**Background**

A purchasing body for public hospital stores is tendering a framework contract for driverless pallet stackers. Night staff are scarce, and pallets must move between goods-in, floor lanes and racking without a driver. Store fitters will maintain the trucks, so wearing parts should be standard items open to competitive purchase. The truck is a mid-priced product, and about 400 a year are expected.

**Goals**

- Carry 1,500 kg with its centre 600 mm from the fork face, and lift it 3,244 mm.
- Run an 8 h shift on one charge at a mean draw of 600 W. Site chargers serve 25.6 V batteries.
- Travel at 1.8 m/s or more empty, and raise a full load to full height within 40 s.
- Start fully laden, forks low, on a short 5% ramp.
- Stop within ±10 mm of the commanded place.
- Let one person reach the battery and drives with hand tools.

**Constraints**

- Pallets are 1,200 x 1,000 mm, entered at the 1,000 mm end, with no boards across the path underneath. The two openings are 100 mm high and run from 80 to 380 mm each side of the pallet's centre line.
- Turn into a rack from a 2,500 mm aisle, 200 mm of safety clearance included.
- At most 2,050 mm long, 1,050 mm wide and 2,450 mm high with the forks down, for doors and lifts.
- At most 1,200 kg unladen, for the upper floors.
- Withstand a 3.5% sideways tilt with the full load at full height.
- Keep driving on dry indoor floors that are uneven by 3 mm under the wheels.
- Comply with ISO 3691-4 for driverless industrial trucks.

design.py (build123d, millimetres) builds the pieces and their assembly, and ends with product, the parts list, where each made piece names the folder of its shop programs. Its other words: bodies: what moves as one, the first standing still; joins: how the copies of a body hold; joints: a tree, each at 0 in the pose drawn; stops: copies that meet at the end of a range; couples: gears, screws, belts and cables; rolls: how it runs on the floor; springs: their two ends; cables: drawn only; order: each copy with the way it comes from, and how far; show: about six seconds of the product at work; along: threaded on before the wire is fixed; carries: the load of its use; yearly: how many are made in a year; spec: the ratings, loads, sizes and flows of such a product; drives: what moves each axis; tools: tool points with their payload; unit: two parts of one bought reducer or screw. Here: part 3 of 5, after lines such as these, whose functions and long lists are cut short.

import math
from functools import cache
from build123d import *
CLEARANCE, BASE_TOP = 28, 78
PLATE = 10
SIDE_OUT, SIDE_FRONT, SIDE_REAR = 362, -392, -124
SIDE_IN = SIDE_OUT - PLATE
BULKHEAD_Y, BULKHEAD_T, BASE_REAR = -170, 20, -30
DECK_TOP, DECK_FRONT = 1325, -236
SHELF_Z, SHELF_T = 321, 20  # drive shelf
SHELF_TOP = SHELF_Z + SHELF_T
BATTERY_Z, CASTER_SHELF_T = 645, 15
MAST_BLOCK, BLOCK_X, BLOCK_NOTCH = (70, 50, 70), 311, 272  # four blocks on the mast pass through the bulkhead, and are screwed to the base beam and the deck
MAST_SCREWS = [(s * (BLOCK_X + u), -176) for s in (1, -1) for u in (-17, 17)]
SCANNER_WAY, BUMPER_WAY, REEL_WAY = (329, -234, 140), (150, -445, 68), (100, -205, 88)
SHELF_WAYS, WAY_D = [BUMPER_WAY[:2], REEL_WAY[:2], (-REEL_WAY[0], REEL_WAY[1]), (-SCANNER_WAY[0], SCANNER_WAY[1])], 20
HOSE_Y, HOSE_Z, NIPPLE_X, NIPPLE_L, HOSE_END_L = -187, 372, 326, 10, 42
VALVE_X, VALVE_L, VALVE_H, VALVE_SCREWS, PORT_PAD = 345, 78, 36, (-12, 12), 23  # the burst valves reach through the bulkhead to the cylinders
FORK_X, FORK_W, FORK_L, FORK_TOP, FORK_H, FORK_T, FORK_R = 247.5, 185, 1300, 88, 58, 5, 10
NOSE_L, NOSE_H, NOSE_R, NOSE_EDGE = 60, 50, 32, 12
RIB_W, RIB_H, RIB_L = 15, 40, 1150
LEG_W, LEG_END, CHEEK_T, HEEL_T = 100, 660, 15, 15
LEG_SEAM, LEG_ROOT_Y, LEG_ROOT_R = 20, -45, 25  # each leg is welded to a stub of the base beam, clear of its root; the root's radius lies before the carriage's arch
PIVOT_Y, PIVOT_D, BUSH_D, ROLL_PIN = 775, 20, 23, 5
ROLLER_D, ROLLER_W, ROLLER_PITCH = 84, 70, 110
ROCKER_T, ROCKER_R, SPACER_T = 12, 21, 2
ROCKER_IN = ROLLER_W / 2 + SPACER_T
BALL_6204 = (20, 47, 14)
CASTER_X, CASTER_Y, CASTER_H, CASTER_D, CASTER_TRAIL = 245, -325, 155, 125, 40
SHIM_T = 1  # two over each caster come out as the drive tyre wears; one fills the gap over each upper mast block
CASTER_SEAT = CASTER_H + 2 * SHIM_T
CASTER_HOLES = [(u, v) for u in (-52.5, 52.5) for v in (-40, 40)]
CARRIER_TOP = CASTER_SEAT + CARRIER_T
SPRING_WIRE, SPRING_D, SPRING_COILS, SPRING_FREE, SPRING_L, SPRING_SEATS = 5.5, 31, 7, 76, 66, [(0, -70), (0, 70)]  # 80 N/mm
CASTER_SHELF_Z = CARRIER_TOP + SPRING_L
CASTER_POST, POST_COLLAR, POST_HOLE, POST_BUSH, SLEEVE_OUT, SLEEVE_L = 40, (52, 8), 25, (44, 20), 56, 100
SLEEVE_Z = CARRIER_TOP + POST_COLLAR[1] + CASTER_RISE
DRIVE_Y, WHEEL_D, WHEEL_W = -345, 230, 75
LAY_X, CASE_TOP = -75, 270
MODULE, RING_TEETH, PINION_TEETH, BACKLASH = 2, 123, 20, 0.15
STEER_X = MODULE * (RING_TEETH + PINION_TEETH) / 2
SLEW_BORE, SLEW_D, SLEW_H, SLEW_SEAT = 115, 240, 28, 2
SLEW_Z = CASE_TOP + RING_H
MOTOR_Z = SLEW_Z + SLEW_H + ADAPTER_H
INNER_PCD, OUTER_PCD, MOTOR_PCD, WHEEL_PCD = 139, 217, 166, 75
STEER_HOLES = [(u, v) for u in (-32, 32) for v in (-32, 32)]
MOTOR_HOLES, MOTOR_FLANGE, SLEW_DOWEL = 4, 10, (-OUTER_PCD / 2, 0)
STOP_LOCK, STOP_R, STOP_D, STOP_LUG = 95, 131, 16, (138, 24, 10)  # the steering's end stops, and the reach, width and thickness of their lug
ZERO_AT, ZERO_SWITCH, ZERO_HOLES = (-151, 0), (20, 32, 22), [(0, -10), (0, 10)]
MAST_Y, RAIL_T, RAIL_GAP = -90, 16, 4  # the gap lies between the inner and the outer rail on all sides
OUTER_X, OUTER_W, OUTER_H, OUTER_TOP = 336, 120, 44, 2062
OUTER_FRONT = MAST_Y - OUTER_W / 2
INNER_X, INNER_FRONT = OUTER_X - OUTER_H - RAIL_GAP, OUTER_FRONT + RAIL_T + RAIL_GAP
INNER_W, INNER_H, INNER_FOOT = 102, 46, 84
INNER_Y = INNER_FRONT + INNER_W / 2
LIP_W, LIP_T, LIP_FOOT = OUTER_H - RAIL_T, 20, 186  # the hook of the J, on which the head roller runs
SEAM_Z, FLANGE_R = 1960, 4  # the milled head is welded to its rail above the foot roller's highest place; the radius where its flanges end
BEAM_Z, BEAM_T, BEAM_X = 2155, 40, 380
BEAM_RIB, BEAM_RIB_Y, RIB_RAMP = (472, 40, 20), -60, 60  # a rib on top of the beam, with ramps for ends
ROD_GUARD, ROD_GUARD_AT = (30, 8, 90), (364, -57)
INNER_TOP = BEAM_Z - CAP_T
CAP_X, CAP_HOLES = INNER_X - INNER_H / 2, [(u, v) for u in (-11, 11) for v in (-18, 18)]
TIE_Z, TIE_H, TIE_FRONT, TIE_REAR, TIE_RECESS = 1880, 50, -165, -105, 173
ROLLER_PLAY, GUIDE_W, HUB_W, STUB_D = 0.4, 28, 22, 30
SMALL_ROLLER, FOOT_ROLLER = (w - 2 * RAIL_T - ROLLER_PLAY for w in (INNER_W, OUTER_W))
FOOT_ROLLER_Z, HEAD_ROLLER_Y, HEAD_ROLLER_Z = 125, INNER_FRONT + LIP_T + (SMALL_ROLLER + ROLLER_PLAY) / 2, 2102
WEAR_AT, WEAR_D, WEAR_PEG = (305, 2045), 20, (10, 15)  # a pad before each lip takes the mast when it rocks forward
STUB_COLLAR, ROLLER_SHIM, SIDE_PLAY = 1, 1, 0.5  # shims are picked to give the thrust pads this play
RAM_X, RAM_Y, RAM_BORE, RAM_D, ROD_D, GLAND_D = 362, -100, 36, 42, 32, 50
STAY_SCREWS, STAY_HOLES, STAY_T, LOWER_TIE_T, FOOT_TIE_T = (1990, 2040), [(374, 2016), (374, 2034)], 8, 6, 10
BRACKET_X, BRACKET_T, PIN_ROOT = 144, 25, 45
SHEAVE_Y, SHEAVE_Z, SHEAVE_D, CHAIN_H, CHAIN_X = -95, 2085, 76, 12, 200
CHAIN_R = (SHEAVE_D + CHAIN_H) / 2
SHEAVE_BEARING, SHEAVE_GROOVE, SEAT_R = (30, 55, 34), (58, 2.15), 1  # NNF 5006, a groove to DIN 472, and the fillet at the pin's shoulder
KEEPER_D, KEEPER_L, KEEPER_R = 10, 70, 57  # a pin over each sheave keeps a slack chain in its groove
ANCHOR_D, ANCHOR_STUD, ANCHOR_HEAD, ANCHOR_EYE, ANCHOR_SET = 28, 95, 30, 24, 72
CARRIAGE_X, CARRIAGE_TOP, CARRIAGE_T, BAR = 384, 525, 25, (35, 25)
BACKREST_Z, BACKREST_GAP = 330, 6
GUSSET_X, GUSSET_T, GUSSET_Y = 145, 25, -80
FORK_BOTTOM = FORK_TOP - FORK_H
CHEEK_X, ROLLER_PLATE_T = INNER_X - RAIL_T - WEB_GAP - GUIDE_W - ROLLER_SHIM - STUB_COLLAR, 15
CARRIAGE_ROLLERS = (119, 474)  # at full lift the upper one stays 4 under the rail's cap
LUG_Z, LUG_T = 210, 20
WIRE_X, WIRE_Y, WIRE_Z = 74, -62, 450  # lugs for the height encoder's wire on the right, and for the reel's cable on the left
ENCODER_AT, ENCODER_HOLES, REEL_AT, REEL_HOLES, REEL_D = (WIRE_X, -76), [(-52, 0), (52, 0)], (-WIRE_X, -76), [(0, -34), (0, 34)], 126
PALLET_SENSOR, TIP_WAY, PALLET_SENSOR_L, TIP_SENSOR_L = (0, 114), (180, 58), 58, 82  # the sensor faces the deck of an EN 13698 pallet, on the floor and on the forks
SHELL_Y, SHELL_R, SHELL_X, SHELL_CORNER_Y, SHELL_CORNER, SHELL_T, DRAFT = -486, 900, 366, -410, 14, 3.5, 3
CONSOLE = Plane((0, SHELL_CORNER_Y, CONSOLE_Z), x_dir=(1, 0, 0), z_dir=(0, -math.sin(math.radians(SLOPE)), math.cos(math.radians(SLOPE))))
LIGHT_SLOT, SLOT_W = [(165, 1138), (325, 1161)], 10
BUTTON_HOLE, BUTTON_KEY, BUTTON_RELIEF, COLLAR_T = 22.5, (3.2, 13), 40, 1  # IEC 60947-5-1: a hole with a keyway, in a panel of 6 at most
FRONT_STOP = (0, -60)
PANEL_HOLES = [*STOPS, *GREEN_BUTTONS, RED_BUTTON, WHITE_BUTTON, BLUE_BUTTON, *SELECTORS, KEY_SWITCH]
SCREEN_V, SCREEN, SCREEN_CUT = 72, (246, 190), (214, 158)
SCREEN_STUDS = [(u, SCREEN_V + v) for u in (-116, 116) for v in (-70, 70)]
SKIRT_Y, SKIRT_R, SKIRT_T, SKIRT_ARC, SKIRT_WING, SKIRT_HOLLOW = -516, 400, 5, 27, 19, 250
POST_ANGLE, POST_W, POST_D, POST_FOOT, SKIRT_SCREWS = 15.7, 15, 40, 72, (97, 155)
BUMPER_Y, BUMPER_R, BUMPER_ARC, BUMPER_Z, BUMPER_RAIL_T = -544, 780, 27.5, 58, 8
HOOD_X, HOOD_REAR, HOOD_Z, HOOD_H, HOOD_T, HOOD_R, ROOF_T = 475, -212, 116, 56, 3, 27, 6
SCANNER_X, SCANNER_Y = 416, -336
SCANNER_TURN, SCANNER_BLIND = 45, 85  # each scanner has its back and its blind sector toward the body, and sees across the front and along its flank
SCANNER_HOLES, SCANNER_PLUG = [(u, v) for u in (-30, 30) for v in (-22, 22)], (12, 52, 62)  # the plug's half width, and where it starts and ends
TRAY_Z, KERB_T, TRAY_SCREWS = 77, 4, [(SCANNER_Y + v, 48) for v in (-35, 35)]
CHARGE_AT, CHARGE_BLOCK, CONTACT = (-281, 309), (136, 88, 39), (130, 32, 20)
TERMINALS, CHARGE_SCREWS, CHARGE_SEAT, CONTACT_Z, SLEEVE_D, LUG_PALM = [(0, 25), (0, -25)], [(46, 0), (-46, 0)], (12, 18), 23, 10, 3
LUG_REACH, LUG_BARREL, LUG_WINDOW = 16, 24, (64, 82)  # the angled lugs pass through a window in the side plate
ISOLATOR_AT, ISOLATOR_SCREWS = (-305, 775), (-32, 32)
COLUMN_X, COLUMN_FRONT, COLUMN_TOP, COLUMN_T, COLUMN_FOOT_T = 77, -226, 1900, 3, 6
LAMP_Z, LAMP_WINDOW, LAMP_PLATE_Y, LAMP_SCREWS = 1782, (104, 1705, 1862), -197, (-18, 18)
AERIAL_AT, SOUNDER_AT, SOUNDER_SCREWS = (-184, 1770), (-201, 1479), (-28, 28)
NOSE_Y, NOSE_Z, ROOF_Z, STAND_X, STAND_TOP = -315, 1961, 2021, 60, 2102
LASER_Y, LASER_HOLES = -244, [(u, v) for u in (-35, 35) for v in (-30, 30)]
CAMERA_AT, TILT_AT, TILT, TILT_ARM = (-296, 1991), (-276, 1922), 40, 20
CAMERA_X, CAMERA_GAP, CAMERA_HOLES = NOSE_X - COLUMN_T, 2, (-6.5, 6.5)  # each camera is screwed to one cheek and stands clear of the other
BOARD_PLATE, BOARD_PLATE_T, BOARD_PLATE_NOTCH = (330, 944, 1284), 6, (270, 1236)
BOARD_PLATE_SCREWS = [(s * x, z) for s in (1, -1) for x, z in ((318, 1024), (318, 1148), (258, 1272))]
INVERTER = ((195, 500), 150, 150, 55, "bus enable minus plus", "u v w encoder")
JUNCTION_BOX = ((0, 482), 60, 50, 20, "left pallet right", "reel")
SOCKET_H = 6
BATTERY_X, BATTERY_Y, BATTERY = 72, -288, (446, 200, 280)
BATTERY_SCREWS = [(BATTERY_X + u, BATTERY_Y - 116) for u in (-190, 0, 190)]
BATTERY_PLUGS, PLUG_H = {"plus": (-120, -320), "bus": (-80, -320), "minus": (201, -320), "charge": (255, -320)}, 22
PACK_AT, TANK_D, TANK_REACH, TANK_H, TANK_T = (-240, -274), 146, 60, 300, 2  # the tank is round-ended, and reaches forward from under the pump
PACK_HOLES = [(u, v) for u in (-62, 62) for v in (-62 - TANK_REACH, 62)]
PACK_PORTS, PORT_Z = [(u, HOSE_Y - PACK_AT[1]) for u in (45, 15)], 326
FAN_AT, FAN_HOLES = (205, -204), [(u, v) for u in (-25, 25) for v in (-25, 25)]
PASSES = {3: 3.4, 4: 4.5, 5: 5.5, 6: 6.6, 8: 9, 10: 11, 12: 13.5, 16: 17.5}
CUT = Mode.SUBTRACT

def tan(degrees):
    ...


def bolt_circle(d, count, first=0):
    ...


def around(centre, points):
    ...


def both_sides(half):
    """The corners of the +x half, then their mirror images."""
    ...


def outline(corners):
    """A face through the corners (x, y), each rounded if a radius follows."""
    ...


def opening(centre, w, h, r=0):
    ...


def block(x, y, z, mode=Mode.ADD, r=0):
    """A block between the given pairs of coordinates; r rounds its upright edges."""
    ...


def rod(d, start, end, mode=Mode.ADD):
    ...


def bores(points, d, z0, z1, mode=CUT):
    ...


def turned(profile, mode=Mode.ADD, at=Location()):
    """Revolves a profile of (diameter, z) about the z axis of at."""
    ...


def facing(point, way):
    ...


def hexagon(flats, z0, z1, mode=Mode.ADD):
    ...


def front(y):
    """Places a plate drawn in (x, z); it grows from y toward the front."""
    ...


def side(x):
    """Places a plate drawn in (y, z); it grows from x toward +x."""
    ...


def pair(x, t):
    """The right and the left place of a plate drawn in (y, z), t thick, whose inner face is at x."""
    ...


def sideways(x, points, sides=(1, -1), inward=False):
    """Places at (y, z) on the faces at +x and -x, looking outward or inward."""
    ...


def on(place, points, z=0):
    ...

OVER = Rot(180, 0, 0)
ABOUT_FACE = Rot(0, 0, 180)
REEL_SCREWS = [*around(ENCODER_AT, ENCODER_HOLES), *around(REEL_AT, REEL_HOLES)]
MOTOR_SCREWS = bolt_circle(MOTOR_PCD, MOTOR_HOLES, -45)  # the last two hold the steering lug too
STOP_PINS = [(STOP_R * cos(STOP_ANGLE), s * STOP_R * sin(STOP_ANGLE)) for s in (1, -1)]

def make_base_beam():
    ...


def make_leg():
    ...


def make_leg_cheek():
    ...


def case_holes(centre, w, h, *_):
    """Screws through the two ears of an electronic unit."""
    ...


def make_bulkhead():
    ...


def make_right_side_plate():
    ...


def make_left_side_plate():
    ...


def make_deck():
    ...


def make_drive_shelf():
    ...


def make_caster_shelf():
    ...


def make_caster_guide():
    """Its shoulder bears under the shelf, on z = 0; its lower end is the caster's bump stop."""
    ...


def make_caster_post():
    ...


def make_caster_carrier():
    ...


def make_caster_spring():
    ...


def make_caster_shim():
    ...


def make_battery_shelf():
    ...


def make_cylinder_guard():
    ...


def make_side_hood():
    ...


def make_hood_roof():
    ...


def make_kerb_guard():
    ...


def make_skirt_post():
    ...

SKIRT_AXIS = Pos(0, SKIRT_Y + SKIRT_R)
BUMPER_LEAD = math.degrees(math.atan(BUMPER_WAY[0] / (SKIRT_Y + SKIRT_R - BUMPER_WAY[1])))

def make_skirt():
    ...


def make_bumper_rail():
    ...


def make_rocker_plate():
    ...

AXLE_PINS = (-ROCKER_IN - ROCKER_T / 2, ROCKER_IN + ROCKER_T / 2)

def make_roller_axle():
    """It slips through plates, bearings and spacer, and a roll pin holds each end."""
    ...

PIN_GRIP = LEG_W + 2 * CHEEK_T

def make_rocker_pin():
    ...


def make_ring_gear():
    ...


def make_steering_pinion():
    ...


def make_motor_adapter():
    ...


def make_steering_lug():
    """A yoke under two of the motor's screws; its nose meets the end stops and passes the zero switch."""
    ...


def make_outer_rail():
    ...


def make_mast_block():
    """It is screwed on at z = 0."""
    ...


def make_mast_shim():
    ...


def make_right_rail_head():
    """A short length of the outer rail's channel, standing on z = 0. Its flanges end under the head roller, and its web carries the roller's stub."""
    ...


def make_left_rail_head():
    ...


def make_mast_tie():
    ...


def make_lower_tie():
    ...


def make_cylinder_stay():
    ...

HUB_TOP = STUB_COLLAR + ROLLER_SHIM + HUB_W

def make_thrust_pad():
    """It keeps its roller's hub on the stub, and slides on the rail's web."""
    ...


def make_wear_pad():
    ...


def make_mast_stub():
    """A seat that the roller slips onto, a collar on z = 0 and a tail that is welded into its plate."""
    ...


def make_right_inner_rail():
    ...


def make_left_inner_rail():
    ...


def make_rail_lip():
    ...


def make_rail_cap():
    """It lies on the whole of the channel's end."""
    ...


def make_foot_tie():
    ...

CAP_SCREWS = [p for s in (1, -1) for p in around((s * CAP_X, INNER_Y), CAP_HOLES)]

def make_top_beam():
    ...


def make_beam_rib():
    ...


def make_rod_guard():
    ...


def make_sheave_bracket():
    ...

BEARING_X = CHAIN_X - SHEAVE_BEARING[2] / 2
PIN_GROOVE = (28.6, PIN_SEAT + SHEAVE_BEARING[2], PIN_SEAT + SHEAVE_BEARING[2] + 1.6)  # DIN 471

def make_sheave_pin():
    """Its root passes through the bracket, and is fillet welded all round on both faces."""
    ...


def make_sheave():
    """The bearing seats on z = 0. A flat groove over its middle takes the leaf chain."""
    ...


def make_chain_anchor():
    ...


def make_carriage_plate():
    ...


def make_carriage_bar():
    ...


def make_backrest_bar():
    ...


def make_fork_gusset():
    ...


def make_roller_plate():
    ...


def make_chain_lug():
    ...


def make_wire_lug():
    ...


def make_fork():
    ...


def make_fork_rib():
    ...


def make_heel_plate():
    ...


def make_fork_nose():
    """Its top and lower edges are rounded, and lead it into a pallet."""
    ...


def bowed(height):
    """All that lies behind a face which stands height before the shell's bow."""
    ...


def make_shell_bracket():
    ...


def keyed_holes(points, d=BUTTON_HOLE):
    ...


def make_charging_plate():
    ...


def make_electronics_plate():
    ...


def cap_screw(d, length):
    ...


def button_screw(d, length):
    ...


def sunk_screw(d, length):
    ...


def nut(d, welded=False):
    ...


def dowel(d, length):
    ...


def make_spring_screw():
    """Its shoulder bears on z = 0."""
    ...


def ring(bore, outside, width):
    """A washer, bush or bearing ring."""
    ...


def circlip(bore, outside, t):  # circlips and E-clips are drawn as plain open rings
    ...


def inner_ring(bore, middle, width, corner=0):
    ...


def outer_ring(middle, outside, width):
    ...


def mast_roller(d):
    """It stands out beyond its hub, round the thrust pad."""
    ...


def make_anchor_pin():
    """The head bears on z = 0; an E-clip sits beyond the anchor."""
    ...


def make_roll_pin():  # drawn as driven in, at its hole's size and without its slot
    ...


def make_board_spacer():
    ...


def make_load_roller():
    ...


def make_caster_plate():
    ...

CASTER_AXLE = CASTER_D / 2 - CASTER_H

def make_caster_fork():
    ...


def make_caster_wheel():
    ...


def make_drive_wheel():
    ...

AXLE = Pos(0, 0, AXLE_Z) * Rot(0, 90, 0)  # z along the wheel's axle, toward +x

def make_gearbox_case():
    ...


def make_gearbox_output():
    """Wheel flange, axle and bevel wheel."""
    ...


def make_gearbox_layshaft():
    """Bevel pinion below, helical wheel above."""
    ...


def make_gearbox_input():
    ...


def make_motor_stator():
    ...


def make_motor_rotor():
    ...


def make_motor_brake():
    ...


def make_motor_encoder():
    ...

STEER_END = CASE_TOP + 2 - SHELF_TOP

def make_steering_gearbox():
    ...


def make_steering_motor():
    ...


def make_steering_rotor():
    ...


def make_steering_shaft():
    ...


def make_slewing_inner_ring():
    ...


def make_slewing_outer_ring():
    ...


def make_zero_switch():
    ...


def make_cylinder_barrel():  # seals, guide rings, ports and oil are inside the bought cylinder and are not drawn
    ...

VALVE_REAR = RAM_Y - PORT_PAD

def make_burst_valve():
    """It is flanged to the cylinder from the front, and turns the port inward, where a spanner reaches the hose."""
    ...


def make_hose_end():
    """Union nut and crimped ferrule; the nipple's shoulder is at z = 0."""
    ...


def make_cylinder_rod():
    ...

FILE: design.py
def make_oil_tank():
    half = TANK_D / 2 + 1
    with BuildPart() as tank:
        for wall, z0, z1, mode in ((0, 6, TANK_H, Mode.ADD), (TANK_T, 6, TANK_H - TANK_T, CUT)):
            with BuildSketch(Plane.XY.offset(z0)):
                with Locations((0, -TANK_REACH / 2)):
                    SlotCenterToCenter(TANK_REACH, TANK_D - 2 * wall, rotation=90)
            extrude(amount=z1 - z0, mode=mode)
        block((-half, half), (-half - TANK_REACH, half), (0, 6), r=10)
        bores(PACK_HOLES, PASSES[8], 0, 6)
        bores([(0, 0)], 104, TANK_H - TANK_T, TANK_H)  # the pump hangs through it
        bores([(30, -103)], 28, TANK_H, TANK_H + 24, Mode.ADD)  # filler with breather
    return tank.part


def make_valve_block():
    with BuildPart() as valves:
        block((-56, 56), (-56, 56), (300, 370), r=12)
        block((-24, 24), (-28, 28), (215, 300), r=6)  # gear pump
        bores([(0, 0)], 16, 30, 215, Mode.ADD)  # suction pipe
        rod(36, (-20, -56, 335), (-20, -112, 335))  # lowering valve's coil
        rod(22, (26, -56, 335), (26, -84, 335))  # relief valve
        for x, y in PACK_PORTS:  # elbows, with their nipples downward
            block((x - 9, x + 9), (44, y + 9), (PORT_Z, PORT_Z + 18))
            bores([(x, y)], 14, PORT_Z - NIPPLE_L, PORT_Z, Mode.ADD)
    return valves.part


def make_pump_motor():
    with BuildPart() as motor:
        turned([(0, 370), (112, 370), (112, 550), (100, 562), (0, 562)])
        bores([(-22, 0), (22, 0)], 10, 562, 576, Mode.ADD)
    return motor.part


# ================================================================ bought: supply, controls and sensors

def make_battery():
    w, d, h = BATTERY
    with BuildPart() as battery:
        block((-w / 2, w / 2), (-d / 2, d / 2), (0, h), r=8)
        block((-210, 210), (-d / 2 - 30, -d / 2), (0, 5))
        bores([(x - BATTERY_X, y - BATTERY_Y) for x, y in BATTERY_SCREWS], PASSES[8], 0, 5)
        for x, y in around((-BATTERY_X, -BATTERY_Y), BATTERY_PLUGS.values()):  # keyed plugs
            block((x - 16, x + 16), (y - 20, y + 20), (h, h + PLUG_H), r=4)
        for s in (1, -1):
            block((s * 80 - 18, s * 80 + 18), (-4, 4), (h, h + PLUG_H))  # lifting eye
            rod(14, (s * 80, -4, h + 9), (s * 80, 4, h + 9), CUT)
            for reach, half, mode in ((42, 62, Mode.ADD), (30, 50, CUT)):  # handle
                block((s * 95 - half, s * 95 + half), (-d / 2 - reach, -d / 2), (h / 2 - 8, h / 2 + 8), mode)
    return battery.part


def sockets(w, h, rows):
    """The place of each socket on its unit's face, and the pitch of its row."""
    return {name: (w * ((k + 0.5) / len(names) - 0.5), 12 - h / 2 + level * min(h - 24, 34), w / len(names)) for level, names in enumerate(map(str.split, rows)) for k, name in enumerate(names)}


def make_case(_, w, h, depth, *rows):
    """An electronic unit on its back plate: ears, ribs, and keyed sockets or covered studs on its face."""
    with BuildPart() as case:
        block((-w / 2 - 16, w / 2 + 16), (-h / 2, h / 2), (0, 3), r=3)
        block((-w / 2, w / 2), (-h / 2, h / 2), (3, depth), r=3)
        bores(case_holes((0, 0), w, h), PASSES[5], 0, 3)
        for k in range(w // 20 if h >= 100 else 0):
            block((-w / 2 + 7 + 20 * k, -w / 2 + 13 + 20 * k), (-h / 2 + 62, h / 2 - 6), (depth - 5, depth), CUT)
        for u, v, pitch in sockets(w, h, rows).values():
            half = min(pitch / 2 - 3, 11)
            block((u - half, u + half), (v - 9, v + 9), (depth, depth + SOCKET_H))
    return case.part


def make_cable_lug():
    """Palm under z = 0, crimp barrel square to it."""
    with BuildPart() as lug:
        block((-8.5, LUG_REACH + 8.5), (-8.5, 8.5), (-LUG_PALM, 0), r=8)
        bores([(LUG_REACH, 0)], 13, -LUG_BARREL, -LUG_PALM, Mode.ADD)
        bores([(0, 0)], 6.4, -LUG_PALM, 0)
    return lug.part


def make_fan():
    with BuildPart() as fan:
        block((-30, 30), (-30, 30), (0, 25), r=4)
        bores([(0, 0)], 57, 0, 25)
        bores([(0, 0)], 28, 2, 25, Mode.ADD)
        block((-29, 29), (-2, 2), (22, 25))
        bores(FAN_HOLES, PASSES[4], 0, 25)
    return fan.part


def make_height_encoder():
    with BuildPart() as encoder:
        block((-60, 60), (-35, 35), (0, 4), r=4)
        block((-40, 40), (-35, 35), (4, 84), r=6)
        bores([(0, WIRE_Y - ENCODER_AT[1])], 14, 84, 98, Mode.ADD)
        bores(ENCODER_HOLES, PASSES[5], 0, 4)
    return encoder.part


def make_cable_reel():  # drum, spring and slip rings turn inside the bought case and are not drawn
    middle = 4 + REEL_D / 2
    with BuildPart() as reel:
        block((-40, 40), (-42, 42), (0, 4), r=4)
        block((-40, 40), (-25, 25), (4, middle))
        rod(REEL_D, (0, -25, middle + 1), (0, 25, middle + 1))
        bores([(0, WIRE_Y - REEL_AT[1])], 14, middle, REEL_D + 14, Mode.ADD)
        bores(REEL_HOLES, PASSES[5], 0, 4)
    return reel.part


def scan_head(mode):
    """The cone under a scanner's body, less its blind sector (CUT) or that sector alone (INTERSECT)."""
    turned([(0, -48), (84, -48), (70, -80), (64, -84), (0, -84)])
    extrude(Pos(0, 0, -84) * outline(both_sides([(0, 0), (50 * tan(SCANNER_BLIND / 2), 50)])), 36, dir=(0, 0, 1), mode=mode)


def make_safety_scanner():
    """It looks toward -y; its plug and its blind sector are at the back."""
    half, back, end = SCANNER_PLUG
    with BuildPart() as scanner:
        scan_head(Mode.INTERSECT)
        bores([(0, 0)], 100, -48, 0, Mode.ADD)
        extrude(Pos(0, 0, -48) * outline(both_sides([(50, 0), (50, 22), (20, back)])), 48, dir=(0, 0, 1))
        block((-half, half), (back, end), (-42, -10))
        bores(SCANNER_HOLES, 5, -9, 0)
    return scanner.part


def make_scanner_window():
    with BuildPart() as window:
        scan_head(CUT)
    return window.part


def optical_sensor(length):
    with BuildPart() as sensor:
        turned([(0, 0), (18, 0), (18, 12 - length), (12, 12 - length), (12, -length), (0, -length)])
    return sensor.part


def make_grommet():
    with BuildPart() as grommet:
        turned([(4.5, -1.5), (11.5, -1.5), (11.5, -0.1), (PASSES[8], -0.1), (PASSES[8], SKIRT_T + 0.1), (9.8, SKIRT_T + 0.1), (8, SKIRT_T + 2.5), (4.5, SKIRT_T + 2.5)])
    return grommet.part


@cache
def cable_bush(hole):
    """A rubber bush that is pushed into its hole below z = 0."""
    with BuildPart() as bush:
        turned([(hole / 2, 1.5), (hole + 3, 1.5), (hole + 3, 0), (hole + 0.4, 0), (hole + 0.4, -7), (hole - 1, -8), (hole / 2, -8)])
    return bush.part


def make_gland():
    with BuildPart() as gland:
        hexagon(15, 0, 3.5)
        turned([(0, -8), (12, -8), (12, 5.5), (16.7, 5.5), (16.7, 16), (12, 22), (0, 22)])
        bores([(0, 0)], 6, -8, 22)
    return gland.part


def make_bumper():
    with BuildPart() as bumper:
        with BuildSketch(Plane.YZ):
            r, t = -BUMPER_R, BUMPER_RAIL_T / 2
            add(outline([(r + 8, t), (r + 8, 17), (r - 18, 17, 13), (r - 18, -17, 13), (r + 8, -17), (r + 8, -t), (r, -t), (r, t)]))
            opening((r - 8, 0), 8, 16, 3.5)  # the switching chamber
        revolve(axis=Axis.Z, revolution_arc=2 * BUMPER_ARC)
    return bumper.part


def control_body(depth=38, keyed=True):
    """What a 22 mm panel control has behind its bezel."""
    bores([(0, 0)], 22, -22, 0, Mode.ADD)
    if keyed:
        block((-1.4, 1.4), (0, BUTTON_KEY[1] - 0.4), (-3, 0))
    bores([(0, 0)], 19, -depth, -22, Mode.ADD)


def make_stop_button():
    with BuildPart() as stop:
        control_body(44)
        turned([(0, 0), (22, 0), (22, COLLAR_T), (30, COLLAR_T), (30, 18), (40, 22), (40, 30, 4), (26, 36), (0, 37)])
    return stop.part


def make_stop_collar():
    with BuildPart() as collar:
        with BuildSketch():
            Circle(24)
            keyed_holes([(0, 0)], 22.1)
        extrude(amount=COLLAR_T)
    return collar.part


@cache
def make_push_button():
    with BuildPart() as button:
        control_body()
        turned([(0, 0), (30, 0), (30, 7), (27, 9), (24, 9), (23, 12), (0, 13)])
    return button.part


def make_selector():
    with BuildPart() as selector:
        control_body()
        turned([(0, 0), (30, 0), (30, 10), (26, 13), (0, 13)])
        block((-4, 4), (-12, 12), (13, 27), r=2)
    return selector.part


def make_key_switch():
    with BuildPart() as switch:
        control_body()
        turned([(0, 0), (30, 0), (30, 10), (22, 14), (0, 14)])
        block((-10, 10), (-1.2, 1.2), (14, 32))
    return switch.part


def socket(height):
    with BuildPart() as part:
        control_body(keyed=False)
        turned([(0, 0), (36, 0), (36, 3), (31, 3), (31, height - 2), (27, height), (0, height)])
    return part.part


def make_ring_nut():
    with BuildPart() as part:
        hexagon(26, 0, 5)
        bores([(0, 0)], 22, 0, 5)
    return part.part


def make_screen():
    w, h = SCREEN
    with BuildPart() as screen:
        block((-w / 2, w / 2), (-h / 2, h / 2), (0, 5), r=6)
        block((-106, 106), (-80, 80), (4, 5), CUT)
        block((1 - SCREEN_CUT[0] / 2, SCREEN_CUT[0] / 2 - 1), (1 - SCREEN_CUT[1] / 2, SCREEN_CUT[1] / 2 - 1), (-30, 0), r=5)
        bores([(u, v - SCREEN_V) for u, v in SCREEN_STUDS], 4, -15, 0, Mode.ADD)
    return screen.part


def make_screen_glass():
    with BuildPart() as glass:
        block((-104, 104), (-78, 78), (4, 5))
    return glass.part


def make_isolator():
    with BuildPart() as isolator:
        block((-28, 28), (-42, 42), (-42, 0), r=8)
        bores([(0, v) for v in ISOLATOR_SCREWS], 5, -12, 0)
        bores([(0, 0)], 21, 0, PLATE + 8, Mode.ADD)
        turned([(0, -12), (16, -12), (16, -6), (10, -6), (10, PLATE + 8), (0, PLATE + 8)], CUT)
    return isolator.part


def make_isolator_handle():
    start = PLATE + 8
    with BuildPart() as handle:
        turned([(0, -12), (16, -12), (16, -6), (10, -6), (10, start), (12, start), (12, 60), (18, 62), (18, 116), (14, 120), (0, 120)])
    return handle.part


def light_bar(s):
    (x0, z0), (x1, z1) = LIGHT_SLOT
    with BuildPart() as bar:
        with BuildSketch(Plane.XZ.offset(400)):
            SlotCenterPoint((s * (x0 + x1) / 2, (z0 + z1) / 2), (s * x1, z1), 22)
        extrude(amount=90)
        add(bowed(-SHELL_T), mode=Mode.INTERSECT)
        add(bowed(-SHELL_T - 5), mode=CUT)
    return bar.part


def make_lamp():
    with BuildPart() as lamp:
        block((-28, 28), (-28, 28), (0, 38), r=9)
        block((-20, 20), (-62, -28), (0, 22), r=4)
        block((-13, 13), (-54, -40), (16, 22), CUT)
        bores([(u, 0) for u in LAMP_SCREWS], 4, 0, 8)
    return lamp.part


def make_lamp_lens():
    with BuildPart() as lens:
        turned([(0, 38), (48, 38), (48, 41), (30, 45), (0, 47)])
    return lens.part


def make_aerial():
    with BuildPart() as aerial:
        rod(6, (-10, 0, 0), (0, 0, 0))
        rod(12, (0, 0, 0), (40, 0, 0))
        turned([(0, 0), (9, 0), (9, 30), (7, 126), (5, 128), (0, 128)], at=Pos(34, 0))
    return aerial.part


def make_sounder():
    with BuildPart() as sounder:
        block((-18, 18), (-35, 35), (-24, 0), r=8)
        bores([(0, 0)], 30, -4, 0)
        bores([(0, v) for v in SOUNDER_SCREWS], 4, -11, 0)
    return sounder.part


def make_navigation_laser():
    with BuildPart() as laser:
        block((-53, 53), (-53, 53), (0, 78), r=10)
        bores(LASER_HOLES, 5, 0, 9)
    return laser.part


def make_laser_window():
    with BuildPart() as window:
        turned([(0, 78), (68, 78), (66, 97), (60, 100), (0, 100)])
    return window.part


FRONT_THREADS = [[(x, 0, z) for x in (-CAMERA_X, 8 - CAMERA_X)] for z in CAMERA_HOLES]
DEPTH_THREADS = [[(x, 0, z) for x in (CAMERA_X, CAMERA_X - 8)] for z in (-TILT_ARM, TILT_ARM)]


def make_front_camera():
    with BuildPart() as camera:
        block((-CAMERA_X, CAMERA_X - CAMERA_GAP), (-12, 12), (-13, 13))
        block((-45, 45), (-15.5, -12), (-11, 11))
        for start, end in FRONT_THREADS:
            rod(4, start, end, CUT)
    return camera.part


def make_depth_camera():
    with BuildPart() as camera:
        block((-46, 46), (-30, 22), (-28, 28), r=5)
        block((-38, 38), (-30, -28), (-20, 20), CUT)
        block((CAMERA_GAP - CAMERA_X, CAMERA_X), (-7, 7), (-TILT_ARM - 7, TILT_ARM + 7))
        for start, end in DEPTH_THREADS:
            rod(4, start, end, CUT)
    return camera.part


# ================================================================ places

SIDES = (1, -1)
DRIVE = Pos(0, DRIVE_Y)
STEERING_GEAR = Pos(STEER_X, DRIVE_Y, SHELF_TOP)
PINION_TURN = Rot(0, 0, 180 / PINION_TEETH)
PACK = Pos(*PACK_AT, SHELF_TOP)
BOARDS = front(BULKHEAD_Y - BOARD_PLATE_T)
CHARGER = side(SIDE_OUT) * Pos(*CHARGE_AT)
ISOLATOR = Plane((-SIDE_IN, *ISOLATOR_AT), x_dir=(0, -1, 0), z_dir=(-1, 0, 0)).location
LAMP = front(LAMP_PLATE_Y - COLUMN_T) * Pos(0, LAMP_Z)
LASER = Pos(0, LASER_Y, ROOF_Z + COLUMN_T)

DESK = CONSOLE.location
CASTERS = [Pos(s * CASTER_X, CASTER_Y, CASTER_H) for s in SIDES]
CASTER_AXES = [Pos(s * CASTER_X, CASTER_Y) for s in SIDES]
CASTER_SPRINGS = [p for place in CASTER_AXES for p in on(place, SPRING_SEATS, CARRIER_TOP)]
SCANNERS = [Pos(s * SCANNER_X, SCANNER_Y, HOOD_Z + HOOD_H) * Rot(0, 0, s * SCANNER_TURN) for s in SIDES]
RAMS = [Pos(s * RAM_X, RAM_Y) for s in SIDES]
FLIPS = [Location(), Rot(0, 180, 0)]  # the right piece, and the same turned over for the left
POSTS = [SKIRT_AXIS * Rot(0, 0, s * POST_ANGLE) for s in SIDES]
BUMPER_HOLE = SKIRT_AXIS * Rot(0, 0, BUMPER_LEAD) * facing((0, -SKIRT_R, BUMPER_WAY[2]), (0, 1, 0))
ROCKERS = [Plane((s * FORK_X, PIVOT_Y, ROLLER_D / 2), x_dir=(0, s, 0), z_dir=(s, 0, 0)).location for s in SIDES]
LOAD_ROLLERS = [Plane((s * FORK_X, PIVOT_Y + v * ROLLER_PITCH / 2, ROLLER_D / 2), x_dir=(0, 1, 0), z_dir=(1, 0, 0)).location for s in SIDES for v in (-1, 1)]
ROLLER_BEARINGS = [place * Pos(0, 0, z) for place in LOAD_ROLLERS for z in (-ROLLER_W / 2, ROLLER_W / 2 - BALL_6204[2])]
STUBS = [*sideways(INNER_X, [(MAST_Y, FOOT_ROLLER_Z)]), *sideways(OUTER_X - RAIL_T, [(HEAD_ROLLER_Y, HEAD_ROLLER_Z)], inward=True), *sideways(CHEEK_X, [(INNER_Y, z) for z in CARRIAGE_ROLLERS])]
MAST_ROLLERS = [place * Pos(0, 0, STUB_COLLAR + ROLLER_SHIM) for place in STUBS]
FOOT_ROLLERS, SMALL_ROLLERS = MAST_ROLLERS[:2], MAST_ROLLERS[2:]
BLOCK_AXES, UNDER_DECK = [Pos(s * BLOCK_X, OUTER_FRONT - MAST_BLOCK[1] / 2) for s in SIDES], Pos(0, 0, DECK_TOP - PLATE - SHIM_T)
HOSE_ENDS = [*sideways(NIPPLE_X, [(HOSE_Y, HOSE_Z)], inward=True), *(p * OVER for p in on(PACK, PACK_PORTS, PORT_Z))]
SHEAVES = sideways(BEARING_X, [(SHEAVE_Y, SHEAVE_Z)])
ANCHOR_SEATS = [(s * CHAIN_X, y, z, t) for y, z, t in ((SHEAVE_Y - CHAIN_R, TIE_Z, TIE_H), (SHEAVE_Y + CHAIN_R, LUG_Z - LUG_T / 2, LUG_T)) for s in SIDES]
ANCHORS = [Pos(x, y, z + ANCHOR_SET) for x, y, z, _ in ANCHOR_SEATS]
ANCHOR_PINS = [place * facing((-s * ANCHOR_D / 2, 0, ANCHOR_EYE), (s, 0, 0)) for place, s in zip(ANCHORS, 2 * SIDES)]
BUSHES = [*on(Location(), SHELF_WAYS, SHELF_TOP), *(Pos(s * SCANNER_WAY[0], SCANNER_WAY[1], CASTER_SHELF_Z + CASTER_SHELF_T) for s in SIDES), *sideways(SIDE_OUT, [SCANNER_WAY[1:]])]
LUGS = [place * Rot(0, 0, turn) for place, turn in zip(on(CHARGER, TERMINALS), (180, 0))]
CONTROLS = [FRONT_STOP, *PANEL_HOLES]


def along_y(x, y, z):
    return Plane((x, y, z), x_dir=(1, 0, 0), z_dir=(0, 1, 0)).location


def case_screws(place, *cases):
    return on(place, [p for case in cases for p in case_holes(*case)], 3)


def mounted(place, case):
    return place * Pos(*case[0]) * make_case(*case)


if __name__ == "__main__":
    leg, leg_cheek, caster_shelf, cylinder_guard, side_hood, hood_roof = make_leg(), make_leg_cheek(), make_caster_shelf(), make_cylinder_guard(), make_side_hood(), make_hood_roof()
    kerb_guard, skirt_post, rocker_plate, roller_axle, rocker_pin, load_roller = make_kerb_guard(), make_skirt_post(), make_rocker_plate(), make_roller_axle(), make_rocker_pin(), make_load_roller()
    cylinder_stay, thrust_pad, wear_pad, mast_stub, outer_rail = make_cylinder_stay(), make_thrust_pad(), make_wear_pad(), make_mast_stub(), make_outer_rail()
    rail_lip, rail_cap, sheave_bracket, sheave_pin, sheave, chain_anchor = make_rail_lip(), make_rail_cap(), make_sheave_bracket(), make_sheave_pin(), make_sheave(), make_chain_anchor()
    carriage_bar, roller_plate, chain_lug, fork, fork_rib, heel_plate, fork_nose = make_carriage_bar(), make_roller_plate(), make_chain_lug(), make_fork(), make_fork_rib(), make_heel_plate(), make_fork_nose()
    shell_bracket, charging_plate, anchor_pin, board_spacer, ring_nut, aerial = make_shell_bracket(), make_charging_plate(), make_anchor_pin(), make_board_spacer(), make_ring_nut(), make_aerial()
    caster_plate, caster_fork, caster_wheel, barrel, ram = make_caster_plate(), make_caster_fork(), make_caster_wheel(), make_cylinder_barrel(), make_cylinder_rod()
    scanner, scanner_window, tip_sensor, stop_button, selector = make_safety_scanner(), make_scanner_window(), optical_sensor(TIP_SENSOR_L), make_stop_button(), make_selector()
    fork_gusset, wire_lug, caster_shim, mast_shim, rod_guard, mast_block = make_fork_gusset(), make_wire_lug(), make_caster_shim(), make_mast_shim(), make_rod_guard(), make_mast_block()
    caster_guide, caster_post, caster_carrier, caster_spring, spring_screw = make_caster_guide(), make_caster_post(), make_caster_carrier(), make_caster_spring(), make_spring_screw()
    backrest_bar, burst_valve, hose_end, cable_lug, stop_collar = make_backrest_bar(), make_burst_valve(), make_hose_end(), make_cable_lug(), make_stop_collar()
    roll_pin, shaft_clip, bore_clip, pin_clip = make_roll_pin(), circlip(PIN_GROOVE[0], 36, 1.5), circlip(48, SHEAVE_GROOVE[0], 2), circlip(4, 9, 0.7)
    assembly = Compound(children=[
        Pos(0, 0, CLEARANCE) * make_base_beam(),  # Base beam-1
        *[along_y(s * FORK_X, LEG_SEAM, (CLEARANCE + BASE_TOP) / 2) * leg for s in SIDES],  # Leg
        *[side(s * FORK_X + x) * Pos(PIVOT_Y, ROLLER_D / 2) * leg_cheek for s in SIDES for x in (LEG_W / 2, -LEG_W / 2 - CHEEK_T)],  # Leg cheek
        front(OUTER_FRONT) * make_bulkhead(),  # Bulkhead-1
        side(SIDE_IN) * make_right_side_plate(),  # Right side plate-1
        side(-SIDE_OUT) * make_left_side_plate(),  # Left side plate-1
        Pos(0, 0, DECK_TOP - PLATE) * make_deck(),  # Deck-1
        DRIVE * Pos(0, 0, SHELF_Z) * make_drive_shelf(),  # Drive shelf-1
        Pos(CASTER_X, CASTER_Y, CASTER_SHELF_Z) * caster_shelf,  # Caster shelf-1
        Pos(-CASTER_X, CASTER_Y, CASTER_SHELF_Z + CASTER_SHELF_T) * FLIPS[1] * caster_shelf,  # Caster shelf-2
        *[place * Pos(0, 0, CASTER_SHELF_Z) * caster_guide for place in CASTER_AXES],  # Caster guide
        Pos(0, 0, BATTERY_Z - PLATE) * make_battery_shelf(),  # Battery shelf-1
        *[Pos(0, 0, (BASE_TOP + DECK_TOP) / 2) * flip * cylinder_guard for flip in FLIPS],  # Cylinder guard
        *[Pos(0, 0, HOOD_Z + HOOD_H / 2) * flip * side_hood for flip in FLIPS],  # Side hood
        *[Pos(0, 0, HOOD_Z + HOOD_H + ROOF_T / 2) * flip * hood_roof for flip in FLIPS],  # Hood roof
        *[place * Pos(0, SKIRT_T + 0.1 + POST_D / 2 - SKIRT_R, POST_FOOT) * skirt_post for place in POSTS],  # Skirt post
        make_skirt(),  # Skirt-1
        Pos(0, 0, BUMPER_Z - BUMPER_RAIL_T / 2) * make_bumper_rail(),  # Bumper rail-1
        Pos(0, BUMPER_Y + BUMPER_R, BUMPER_Z) * Rot(0, 0, -BUMPER_ARC) * make_bumper(),  # Bumper-1
        BUMPER_HOLE * make_grommet(),  # Grommet-1
        *[place * facing((0, -SKIRT_R, z), (0, -1, 0)) * button_screw(8, 20) for place in POSTS for z in SKIRT_SCREWS],  # Skirt screw
        *[place * scanner for place in SCANNERS],  # Safety scanner
        *[place * scanner_window for place in SCANNERS],  # Scanner window
        *[p * button_screw(5, 12) for place in SCANNERS for p in on(place, SCANNER_HOLES, ROOF_T)],  # Hood screw
        Pos(SIDE_OUT, SCANNER_Y, TRAY_Z) * kerb_guard,  # Kerb guard-1
        Pos(-SIDE_OUT, SCANNER_Y, TRAY_Z) * ABOUT_FACE * kerb_guard,  # Kerb guard-2
        *[place * button_screw(6, 12) for place in sideways(SIDE_OUT + KERB_T, TRAY_SCREWS)],  # Guard screw

        *[side(s * FORK_X + x) * Pos(PIVOT_Y, ROLLER_D / 2) * rocker_plate for s in SIDES for x in (-ROCKER_IN - ROCKER_T, ROCKER_IN)],  # Rocker plate
        *[side(s * FORK_X + x) * Pos(PIVOT_Y, ROLLER_D / 2) * ring(PIVOT_D, BUSH_D + 0.05, ROCKER_T) for s in SIDES for x in (-ROCKER_IN - ROCKER_T, ROCKER_IN)],  # Rocker bush
        *[place * roller_axle for place in LOAD_ROLLERS],  # Roller axle
        *[place * load_roller for place in LOAD_ROLLERS],  # Load roller
        *[place * ring(BALL_6204[0], 28.6, BALL_6204[2]) for place in ROLLER_BEARINGS],  # Roller bearing inner ring
        *[place * ring(28.7, *BALL_6204[1:]) for place in ROLLER_BEARINGS],  # Roller bearing outer ring
        *[place * Pos(0, 0, z) * ring(20.1, 28, SPACER_T) for place in LOAD_ROLLERS for z in (-ROCKER_IN, ROLLER_W / 2)],  # Support washer
        *[place * Pos(0, 0, BALL_6204[2] - ROLLER_W / 2) * ring(20.2, 26, ROLLER_W - 2 * BALL_6204[2]) for place in LOAD_ROLLERS],  # Bearing spacer
        *[place * rocker_pin for place in ROCKERS],  # Rocker pin
        *[Pos(s * (FORK_X + (PIN_GRIP - CHEEK_T) / 2), PIVOT_Y, ROLLER_D / 2 + 4) * roll_pin for s in SIDES],  # Roll pin
        *[place * Pos(0, 0, z) * Rot(90, 0, 0) * roll_pin for place in LOAD_ROLLERS for z in AXLE_PINS],  # Axle pin
        *[place * Pos(0, 0, SLEEVE_Z + z) * ring(CASTER_POST, POST_BUSH[0] + 0.05, POST_BUSH[1]) for place in CASTER_AXES for z in (1, SLEEVE_L - POST_BUSH[1] - 1)],  # Guide bush
        *[place * Pos(0, 0, CASTER_SEAT) * caster_carrier for place in CASTER_AXES],  # Caster carrier
        *[place * Pos(0, 0, CARRIER_TOP) * caster_post for place in CASTER_AXES],  # Caster post
        *[place * caster_spring for place in CASTER_SPRINGS],  # Caster spring
        *[place * Pos(0, 0, SPRING_L) * OVER * spring_screw for place in CASTER_SPRINGS],  # Spring screw, thread lock
        *[place * Pos(0, 0, z) * caster_shim for z in (SHIM_T, 0) for place in CASTERS],  # Caster shim
        *[place * caster_plate for place in CASTERS],  # Caster plate
        *[place * caster_fork for place in CASTERS],  # Caster fork
        *[place * facing((0, -CASTER_TRAIL, CASTER_AXLE), (1, 0, 0)) * caster_wheel for place in CASTERS],  # Caster wheel
        *[p * OVER * cap_screw(10, 25) for place in CASTERS for p in on(place, CASTER_HOLES, -8)],  # Caster screw, thread lock

        DRIVE * make_gearbox_case(),  # Gearbox case-1
        DRIVE * AXLE * make_gearbox_output(),  # Gearbox output-1
        DRIVE * Pos(LAY_X, 0) * make_gearbox_layshaft(),  # Gearbox layshaft-1
        DRIVE * make_gearbox_input(),  # Gearbox input-1
        DRIVE * AXLE * make_drive_wheel(),  # Drive wheel-1
        *[p * cap_screw(10, 25) for p in on(DRIVE * AXLE, bolt_circle(WHEEL_PCD, 5), 12)],  # Wheel screw, thread lock
        DRIVE * Pos(0, 0, CASE_TOP) * make_ring_gear(),  # Ring gear-1
        DRIVE * Pos(0, 0, SLEW_Z) * make_slewing_inner_ring(),  # Slewing bearing inner ring-1
        DRIVE * Pos(0, 0, SLEW_Z) * make_slewing_outer_ring(),  # Slewing bearing outer ring-1
        DRIVE * Pos(*SLEW_DOWEL, SLEW_Z + SLEW_H - 8) * dowel(6, 16),  # Slewing dowel-1
        DRIVE * Pos(0, 0, SLEW_Z + SLEW_H) * make_motor_adapter(),  # Motor adapter-1
        *[p * sunk_screw(8, 85) for p in on(DRIVE, bolt_circle(INNER_PCD, 6), MOTOR_Z)],  # Adapter screw
        DRIVE * Pos(0, 0, MOTOR_Z) * make_motor_stator(),  # Traction stator-1
        DRIVE * Pos(0, 0, MOTOR_Z) * make_motor_rotor(),  # Traction rotor-1
        DRIVE * Pos(0, 0, MOTOR_Z) * make_motor_brake(),  # Traction brake-1
        DRIVE * Pos(0, 0, MOTOR_Z) * make_motor_encoder(),  # Traction encoder-1
        *[p * cap_screw(8, 20) for p in on(DRIVE, MOTOR_SCREWS[:2], MOTOR_Z + MOTOR_FLANGE)],  # Motor screw
        DRIVE * Pos(0, 0, MOTOR_Z + MOTOR_FLANGE) * make_steering_lug(),  # Steering lug-1
        *[p * cap_screw(8, 30) for p in on(DRIVE, MOTOR_SCREWS[2:], MOTOR_Z + MOTOR_FLANGE + STOP_LUG[2])],  # Lug screw, thread lock
        *[p * dowel(STOP_D, 40) for p in on(DRIVE, STOP_PINS, SHELF_Z)],  # Stop pin
        DRIVE * Pos(*ZERO_AT, SHELF_TOP) * make_zero_switch(),  # Zero switch-1
        *[p * cap_screw(5, 30) for p in on(DRIVE, around(ZERO_AT, ZERO_HOLES), SHELF_TOP + ZERO_SWITCH[2])],  # Switch screw
        *[p * cap_screw(8, 35) for p in on(DRIVE, bolt_circle(OUTER_PCD, 6, 30), SHELF_TOP)],  # Slewing screw, thread lock
        STEERING_GEAR * make_steering_gearbox(),  # Steering gearbox-1
        STEERING_GEAR * make_steering_motor(),  # Steering motor-1
        STEERING_GEAR * make_steering_rotor(),  # Steering rotor-1
        STEERING_GEAR * PINION_TURN * make_steering_shaft(),  # Steering shaft-1
        STEERING_GEAR * PINION_TURN * Pos(0, 0, STEER_END - 0.5) * make_steering_pinion(),  # Steering pinion-1
        STEERING_GEAR * Pos(0, 0, STEER_END - 2.5) * ring(5.3, 22, 2),  # Pinion washer-1
        STEERING_GEAR * Pos(0, 0, STEER_END - 2.5) * OVER * cap_screw(5, 12),  # Pinion screw, thread lock-1
        *[p * cap_screw(6, 25) for p in on(STEERING_GEAR, STEER_HOLES, 10)],  # Steering screw

        *[Pos(s * OUTER_X, MAST_Y, BASE_TOP) * Rot(0, 0, 90 - 90 * s) * outer_rail for s in SIDES],  # Outer rail
        *[place * seat * mast_block for place in BLOCK_AXES for seat in (Pos(0, 0, BASE_TOP), UNDER_DECK * FLIPS[1])],  # Mast block
        *[place * UNDER_DECK * mast_shim for place in BLOCK_AXES],  # Mast shim
        Pos(OUTER_X, MAST_Y, SEAM_Z) * make_right_rail_head(),  # Right rail head-1
        Pos(-OUTER_X, MAST_Y, SEAM_Z) * make_left_rail_head(),  # Left rail head-1
        *[along_y(s * WEAR_AT[0], OUTER_FRONT + RAIL_T, WEAR_AT[1]) * wear_pad for s in SIDES],  # Wear pad
        Pos(0, 0, TIE_Z) * make_mast_tie(),  # Mast tie-1
        front(OUTER_FRONT + 8) * Pos(0, 300) * make_lower_tie(),  # Lower tie-1
        *[Pos(s * OUTER_X, RAM_Y + GLAND_D / 2 + 8) * Rot(0, 0, 90 - 90 * s) * Plane.XZ.location * cylinder_stay for s in SIDES],  # Cylinder stay
        *[place * mast_stub for place in STUBS],  # Mast stub
        *[place * Pos(0, 0, STUB_COLLAR) * ring(STUB_D + 0.1, 42, ROLLER_SHIM) for place in STUBS],  # Roller shim
        *[place * inner_ring(STUB_D, 50, HUB_W) for place in FOOT_ROLLERS],  # Foot roller hub
        *[place * mast_roller(FOOT_ROLLER) for place in FOOT_ROLLERS],  # Foot roller
        *[place * inner_ring(STUB_D, 50, HUB_W) for place in SMALL_ROLLERS],  # Guide roller hub
        *[place * mast_roller(SMALL_ROLLER) for place in SMALL_ROLLERS],  # Guide roller
        *[place * Pos(0, 0, HUB_TOP) * thrust_pad for place in STUBS],  # Thrust pad
        *[p * OVER * sunk_screw(12, 80) for p in on(Location(), MAST_SCREWS, CLEARANCE)],  # Mast foot screw, thread lock
        *[p * sunk_screw(12, 40) for p in on(Location(), MAST_SCREWS, DECK_TOP)],  # Mast top screw, thread lock
        Pos(INNER_X, INNER_Y, INNER_FOOT) * make_right_inner_rail(),  # Right inner rail-1
        Pos(-INNER_X, INNER_Y, INNER_FOOT) * make_left_inner_rail(),  # Left inner rail-1
        *[Pos(s * (INNER_X + LIP_W / 2), INNER_FRONT + LIP_T / 2, LIP_FOOT) * rail_lip for s in SIDES],  # Rail lip
        *[Pos(s * CAP_X, INNER_Y, INNER_TOP) * rail_cap for s in SIDES],  # Rail cap
        front(INNER_FRONT + FOOT_TIE_T) * Pos(0, 155) * make_foot_tie(),  # Foot tie-1
        Pos(0, 0, BEAM_Z) * make_top_beam(),  # Top beam-1
        Pos(0, BEAM_RIB_Y, BEAM_Z + BEAM_T + BEAM_RIB[2] / 2) * make_beam_rib(),  # Beam rib-1
        *[Pos(s * ROD_GUARD_AT[0], ROD_GUARD_AT[1], BEAM_Z - ROD_GUARD[2]) * rod_guard for s in SIDES],  # Rod guard
        *[p * cap_screw(12, 55) for p in on(Location(), CAP_SCREWS, BEAM_Z + BEAM_T)],  # Beam screw, thread lock
        *[place * Pos(0, 0, BEAM_Z + BEAM_T) * sunk_screw(10, 60) for place in RAMS],  # Rod screw, thread lock
        *[place * Pos(SHEAVE_Y, SHEAVE_Z) * sheave_bracket for place in pair(BRACKET_X, BRACKET_T)],  # Sheave bracket
        *[place * sheave_pin for place in sideways(BRACKET_X + BRACKET_T, [(SHEAVE_Y, SHEAVE_Z)])],  # Sheave pin
        *[place * sheave for place in SHEAVES],  # Sheave
        *[place * inner_ring(SHEAVE_BEARING[0], 42, SHEAVE_BEARING[2], SEAT_R + 0.1) for place in SHEAVES],  # Sheave bearing inner ring
        *[place * outer_ring(42, *SHEAVE_BEARING[1:]) for place in SHEAVES],  # Sheave bearing outer ring
        *[place * Pos(0, 0, SHEAVE_BEARING[2] + 0.05) * shaft_clip for place in SHEAVES],  # Pin circlip
        *[place * Pos(0, 0, SHEAVE_BEARING[2] + 0.05) * bore_clip for place in SHEAVES],  # Sheave circlip
        *[place * dowel(KEEPER_D, KEEPER_L) for place in sideways(BRACKET_X, [(SHEAVE_Y, SHEAVE_Z + KEEPER_R)])],  # Keeper pin
        *[place * chain_anchor for place in ANCHORS],  # Chain anchor
        *[place * anchor_pin for place in ANCHOR_PINS],  # Anchor pin
        *[place * Pos(0, 0, ANCHOR_D + 0.225) * pin_clip for place in ANCHOR_PINS],  # Anchor clip
        *[Pos(x, y, z + t) * nut(16) for x, y, z, t in ANCHOR_SEATS],  # Anchor lock nut
        *[Pos(x, y, z) * OVER * nut(16) for x, y, z, _ in ANCHOR_SEATS],  # Anchor nut
        *[place * barrel for place in RAMS],  # Cylinder barrel
        *[place * ram for place in RAMS],  # Cylinder rod
        *[along_y(s * RAM_X, RAM_Y + GLAND_D / 2 + 12, z) * cap_screw(8, 16) for s in SIDES for z in STAY_SCREWS],  # Stay screw
        *[Pos(0, 0, HOSE_Z) * flip * burst_valve for flip in FLIPS],  # Burst valve
        *[p * cap_screw(6, 90) for s in SIDES for p in on(front(VALVE_REAR - VALVE_L), [(s * VALVE_X, HOSE_Z + v) for v in VALVE_SCREWS])],  # Valve screw
        *[place * hose_end for place in HOSE_ENDS],  # Hose end

        front(0) * make_carriage_plate(),  # Carriage plate-1
        *[Pos(s * (CARRIAGE_X - BAR[0] / 2), -CARRIAGE_T - BAR[1] / 2, FORK_BOTTOM) * carriage_bar for s in SIDES],  # Carriage bar
        *[Pos(s * (CARRIAGE_X - BAR[0] / 2), -CARRIAGE_T - BAR[1] / 2, BACKREST_Z + BACKREST_GAP / 2) * backrest_bar for s in SIDES],  # Backrest bar
        *[place * fork_gusset for place in pair(GUSSET_X, GUSSET_T)],  # Fork gusset
        *[place * roller_plate for place in pair(CHEEK_X - ROLLER_PLATE_T, ROLLER_PLATE_T)],  # Roller plate
        *[Pos(s * CHAIN_X, SHEAVE_Y + CHAIN_R, LUG_Z) * flip * chain_lug for s, flip in zip(SIDES, FLIPS)],  # Chain lug
        *[Pos(s * WIRE_X, WIRE_Y, WIRE_Z) * wire_lug for s in SIDES],  # Wire lug
        Pos(-WIRE_X, WIRE_Y, WIRE_Z + STAY_T) * make_gland(),  # Cable gland-1
        *[place * cable_bush(WAY_D) for place in BUSHES],  # Cable bush
        *[front(-CARRIAGE_T) * Pos(s * TIP_WAY[0], TIP_WAY[1]) * cable_bush(9) for s in SIDES],  # Tip cable bush
        *[Pos(s * FORK_X, 0, FORK_TOP) * fork for s in SIDES],  # Fork
        *[along_y(s * FORK_X + v * (FORK_W / 2 - FORK_T - RIB_W / 2), 0, FORK_TOP - FORK_T - FORK_R - RIB_H / 2) * fork_rib for s in SIDES for v in SIDES],  # Fork rib
        *[side(s * FORK_X + x) * heel_plate for s in SIDES for x in (FORK_W / 2, -FORK_W / 2 - HEEL_T)],  # Heel plate
        *[Pos(s * FORK_X, FORK_L - NOSE_L, FORK_TOP - NOSE_H) * fork_nose for s in SIDES],  # Fork nose
        *[along_y(s * FORK_X, FORK_L - 1, FORK_TOP - NOSE_H / 2) * tip_sensor for s in SIDES],  # Tip sensor
        *[along_y(s * FORK_X, FORK_L - NOSE_L, FORK_TOP - NOSE_H / 2) * OVER * nut(18) for s in SIDES],  # Sensor nut
        along_y(PALLET_SENSOR[0], -CARRIAGE_T, PALLET_SENSOR[1]) * OVER * nut(18),  # Sensor nut-3
        along_y(PALLET_SENSOR[0], -1, PALLET_SENSOR[1]) * optical_sensor(PALLET_SENSOR_L),  # Pallet sensor-1
        mounted(front(-CARRIAGE_T), JUNCTION_BOX),  # Junction box-1
        *[p * cap_screw(5, 12) for p in case_screws(front(-CARRIAGE_T), JUNCTION_BOX)],  # Box screw
        Pos(*ENCODER_AT, BASE_TOP) * make_height_encoder(),  # Height encoder-1
        Pos(*REEL_AT, BASE_TOP) * make_cable_reel(),  # Cable reel-1
        *[p * cap_screw(5, 12) for p in on(Location(), REEL_SCREWS, BASE_TOP + 4)],  # Encoder screw

        PACK * make_oil_tank(),  # Oil tank-1
        PACK * make_valve_block(),  # Pump and valve block-1
        PACK * make_pump_motor(),  # Pump motor-1
        *[p * cap_screw(8, 20) for p in on(PACK, PACK_HOLES, 6)],  # Pack screw
        Pos(BATTERY_X, BATTERY_Y, BATTERY_Z) * make_battery(),  # Battery-1
        *[p * cap_screw(8, 16) for p in on(Location(), BATTERY_SCREWS, BATTERY_Z + 5)],  # Battery screw
        mounted(front(BULKHEAD_Y), INVERTER),  # Traction inverter-1
        *[p * cap_screw(5, 12) for p in case_screws(front(BULKHEAD_Y), INVERTER)],  # Inverter screw
        front(BULKHEAD_Y) * make_electronics_plate(),  # Electronics plate-1
        *[p * button_screw(6, 16) for p in on(BOARDS, BOARD_PLATE_SCREWS)],  # Plate screw
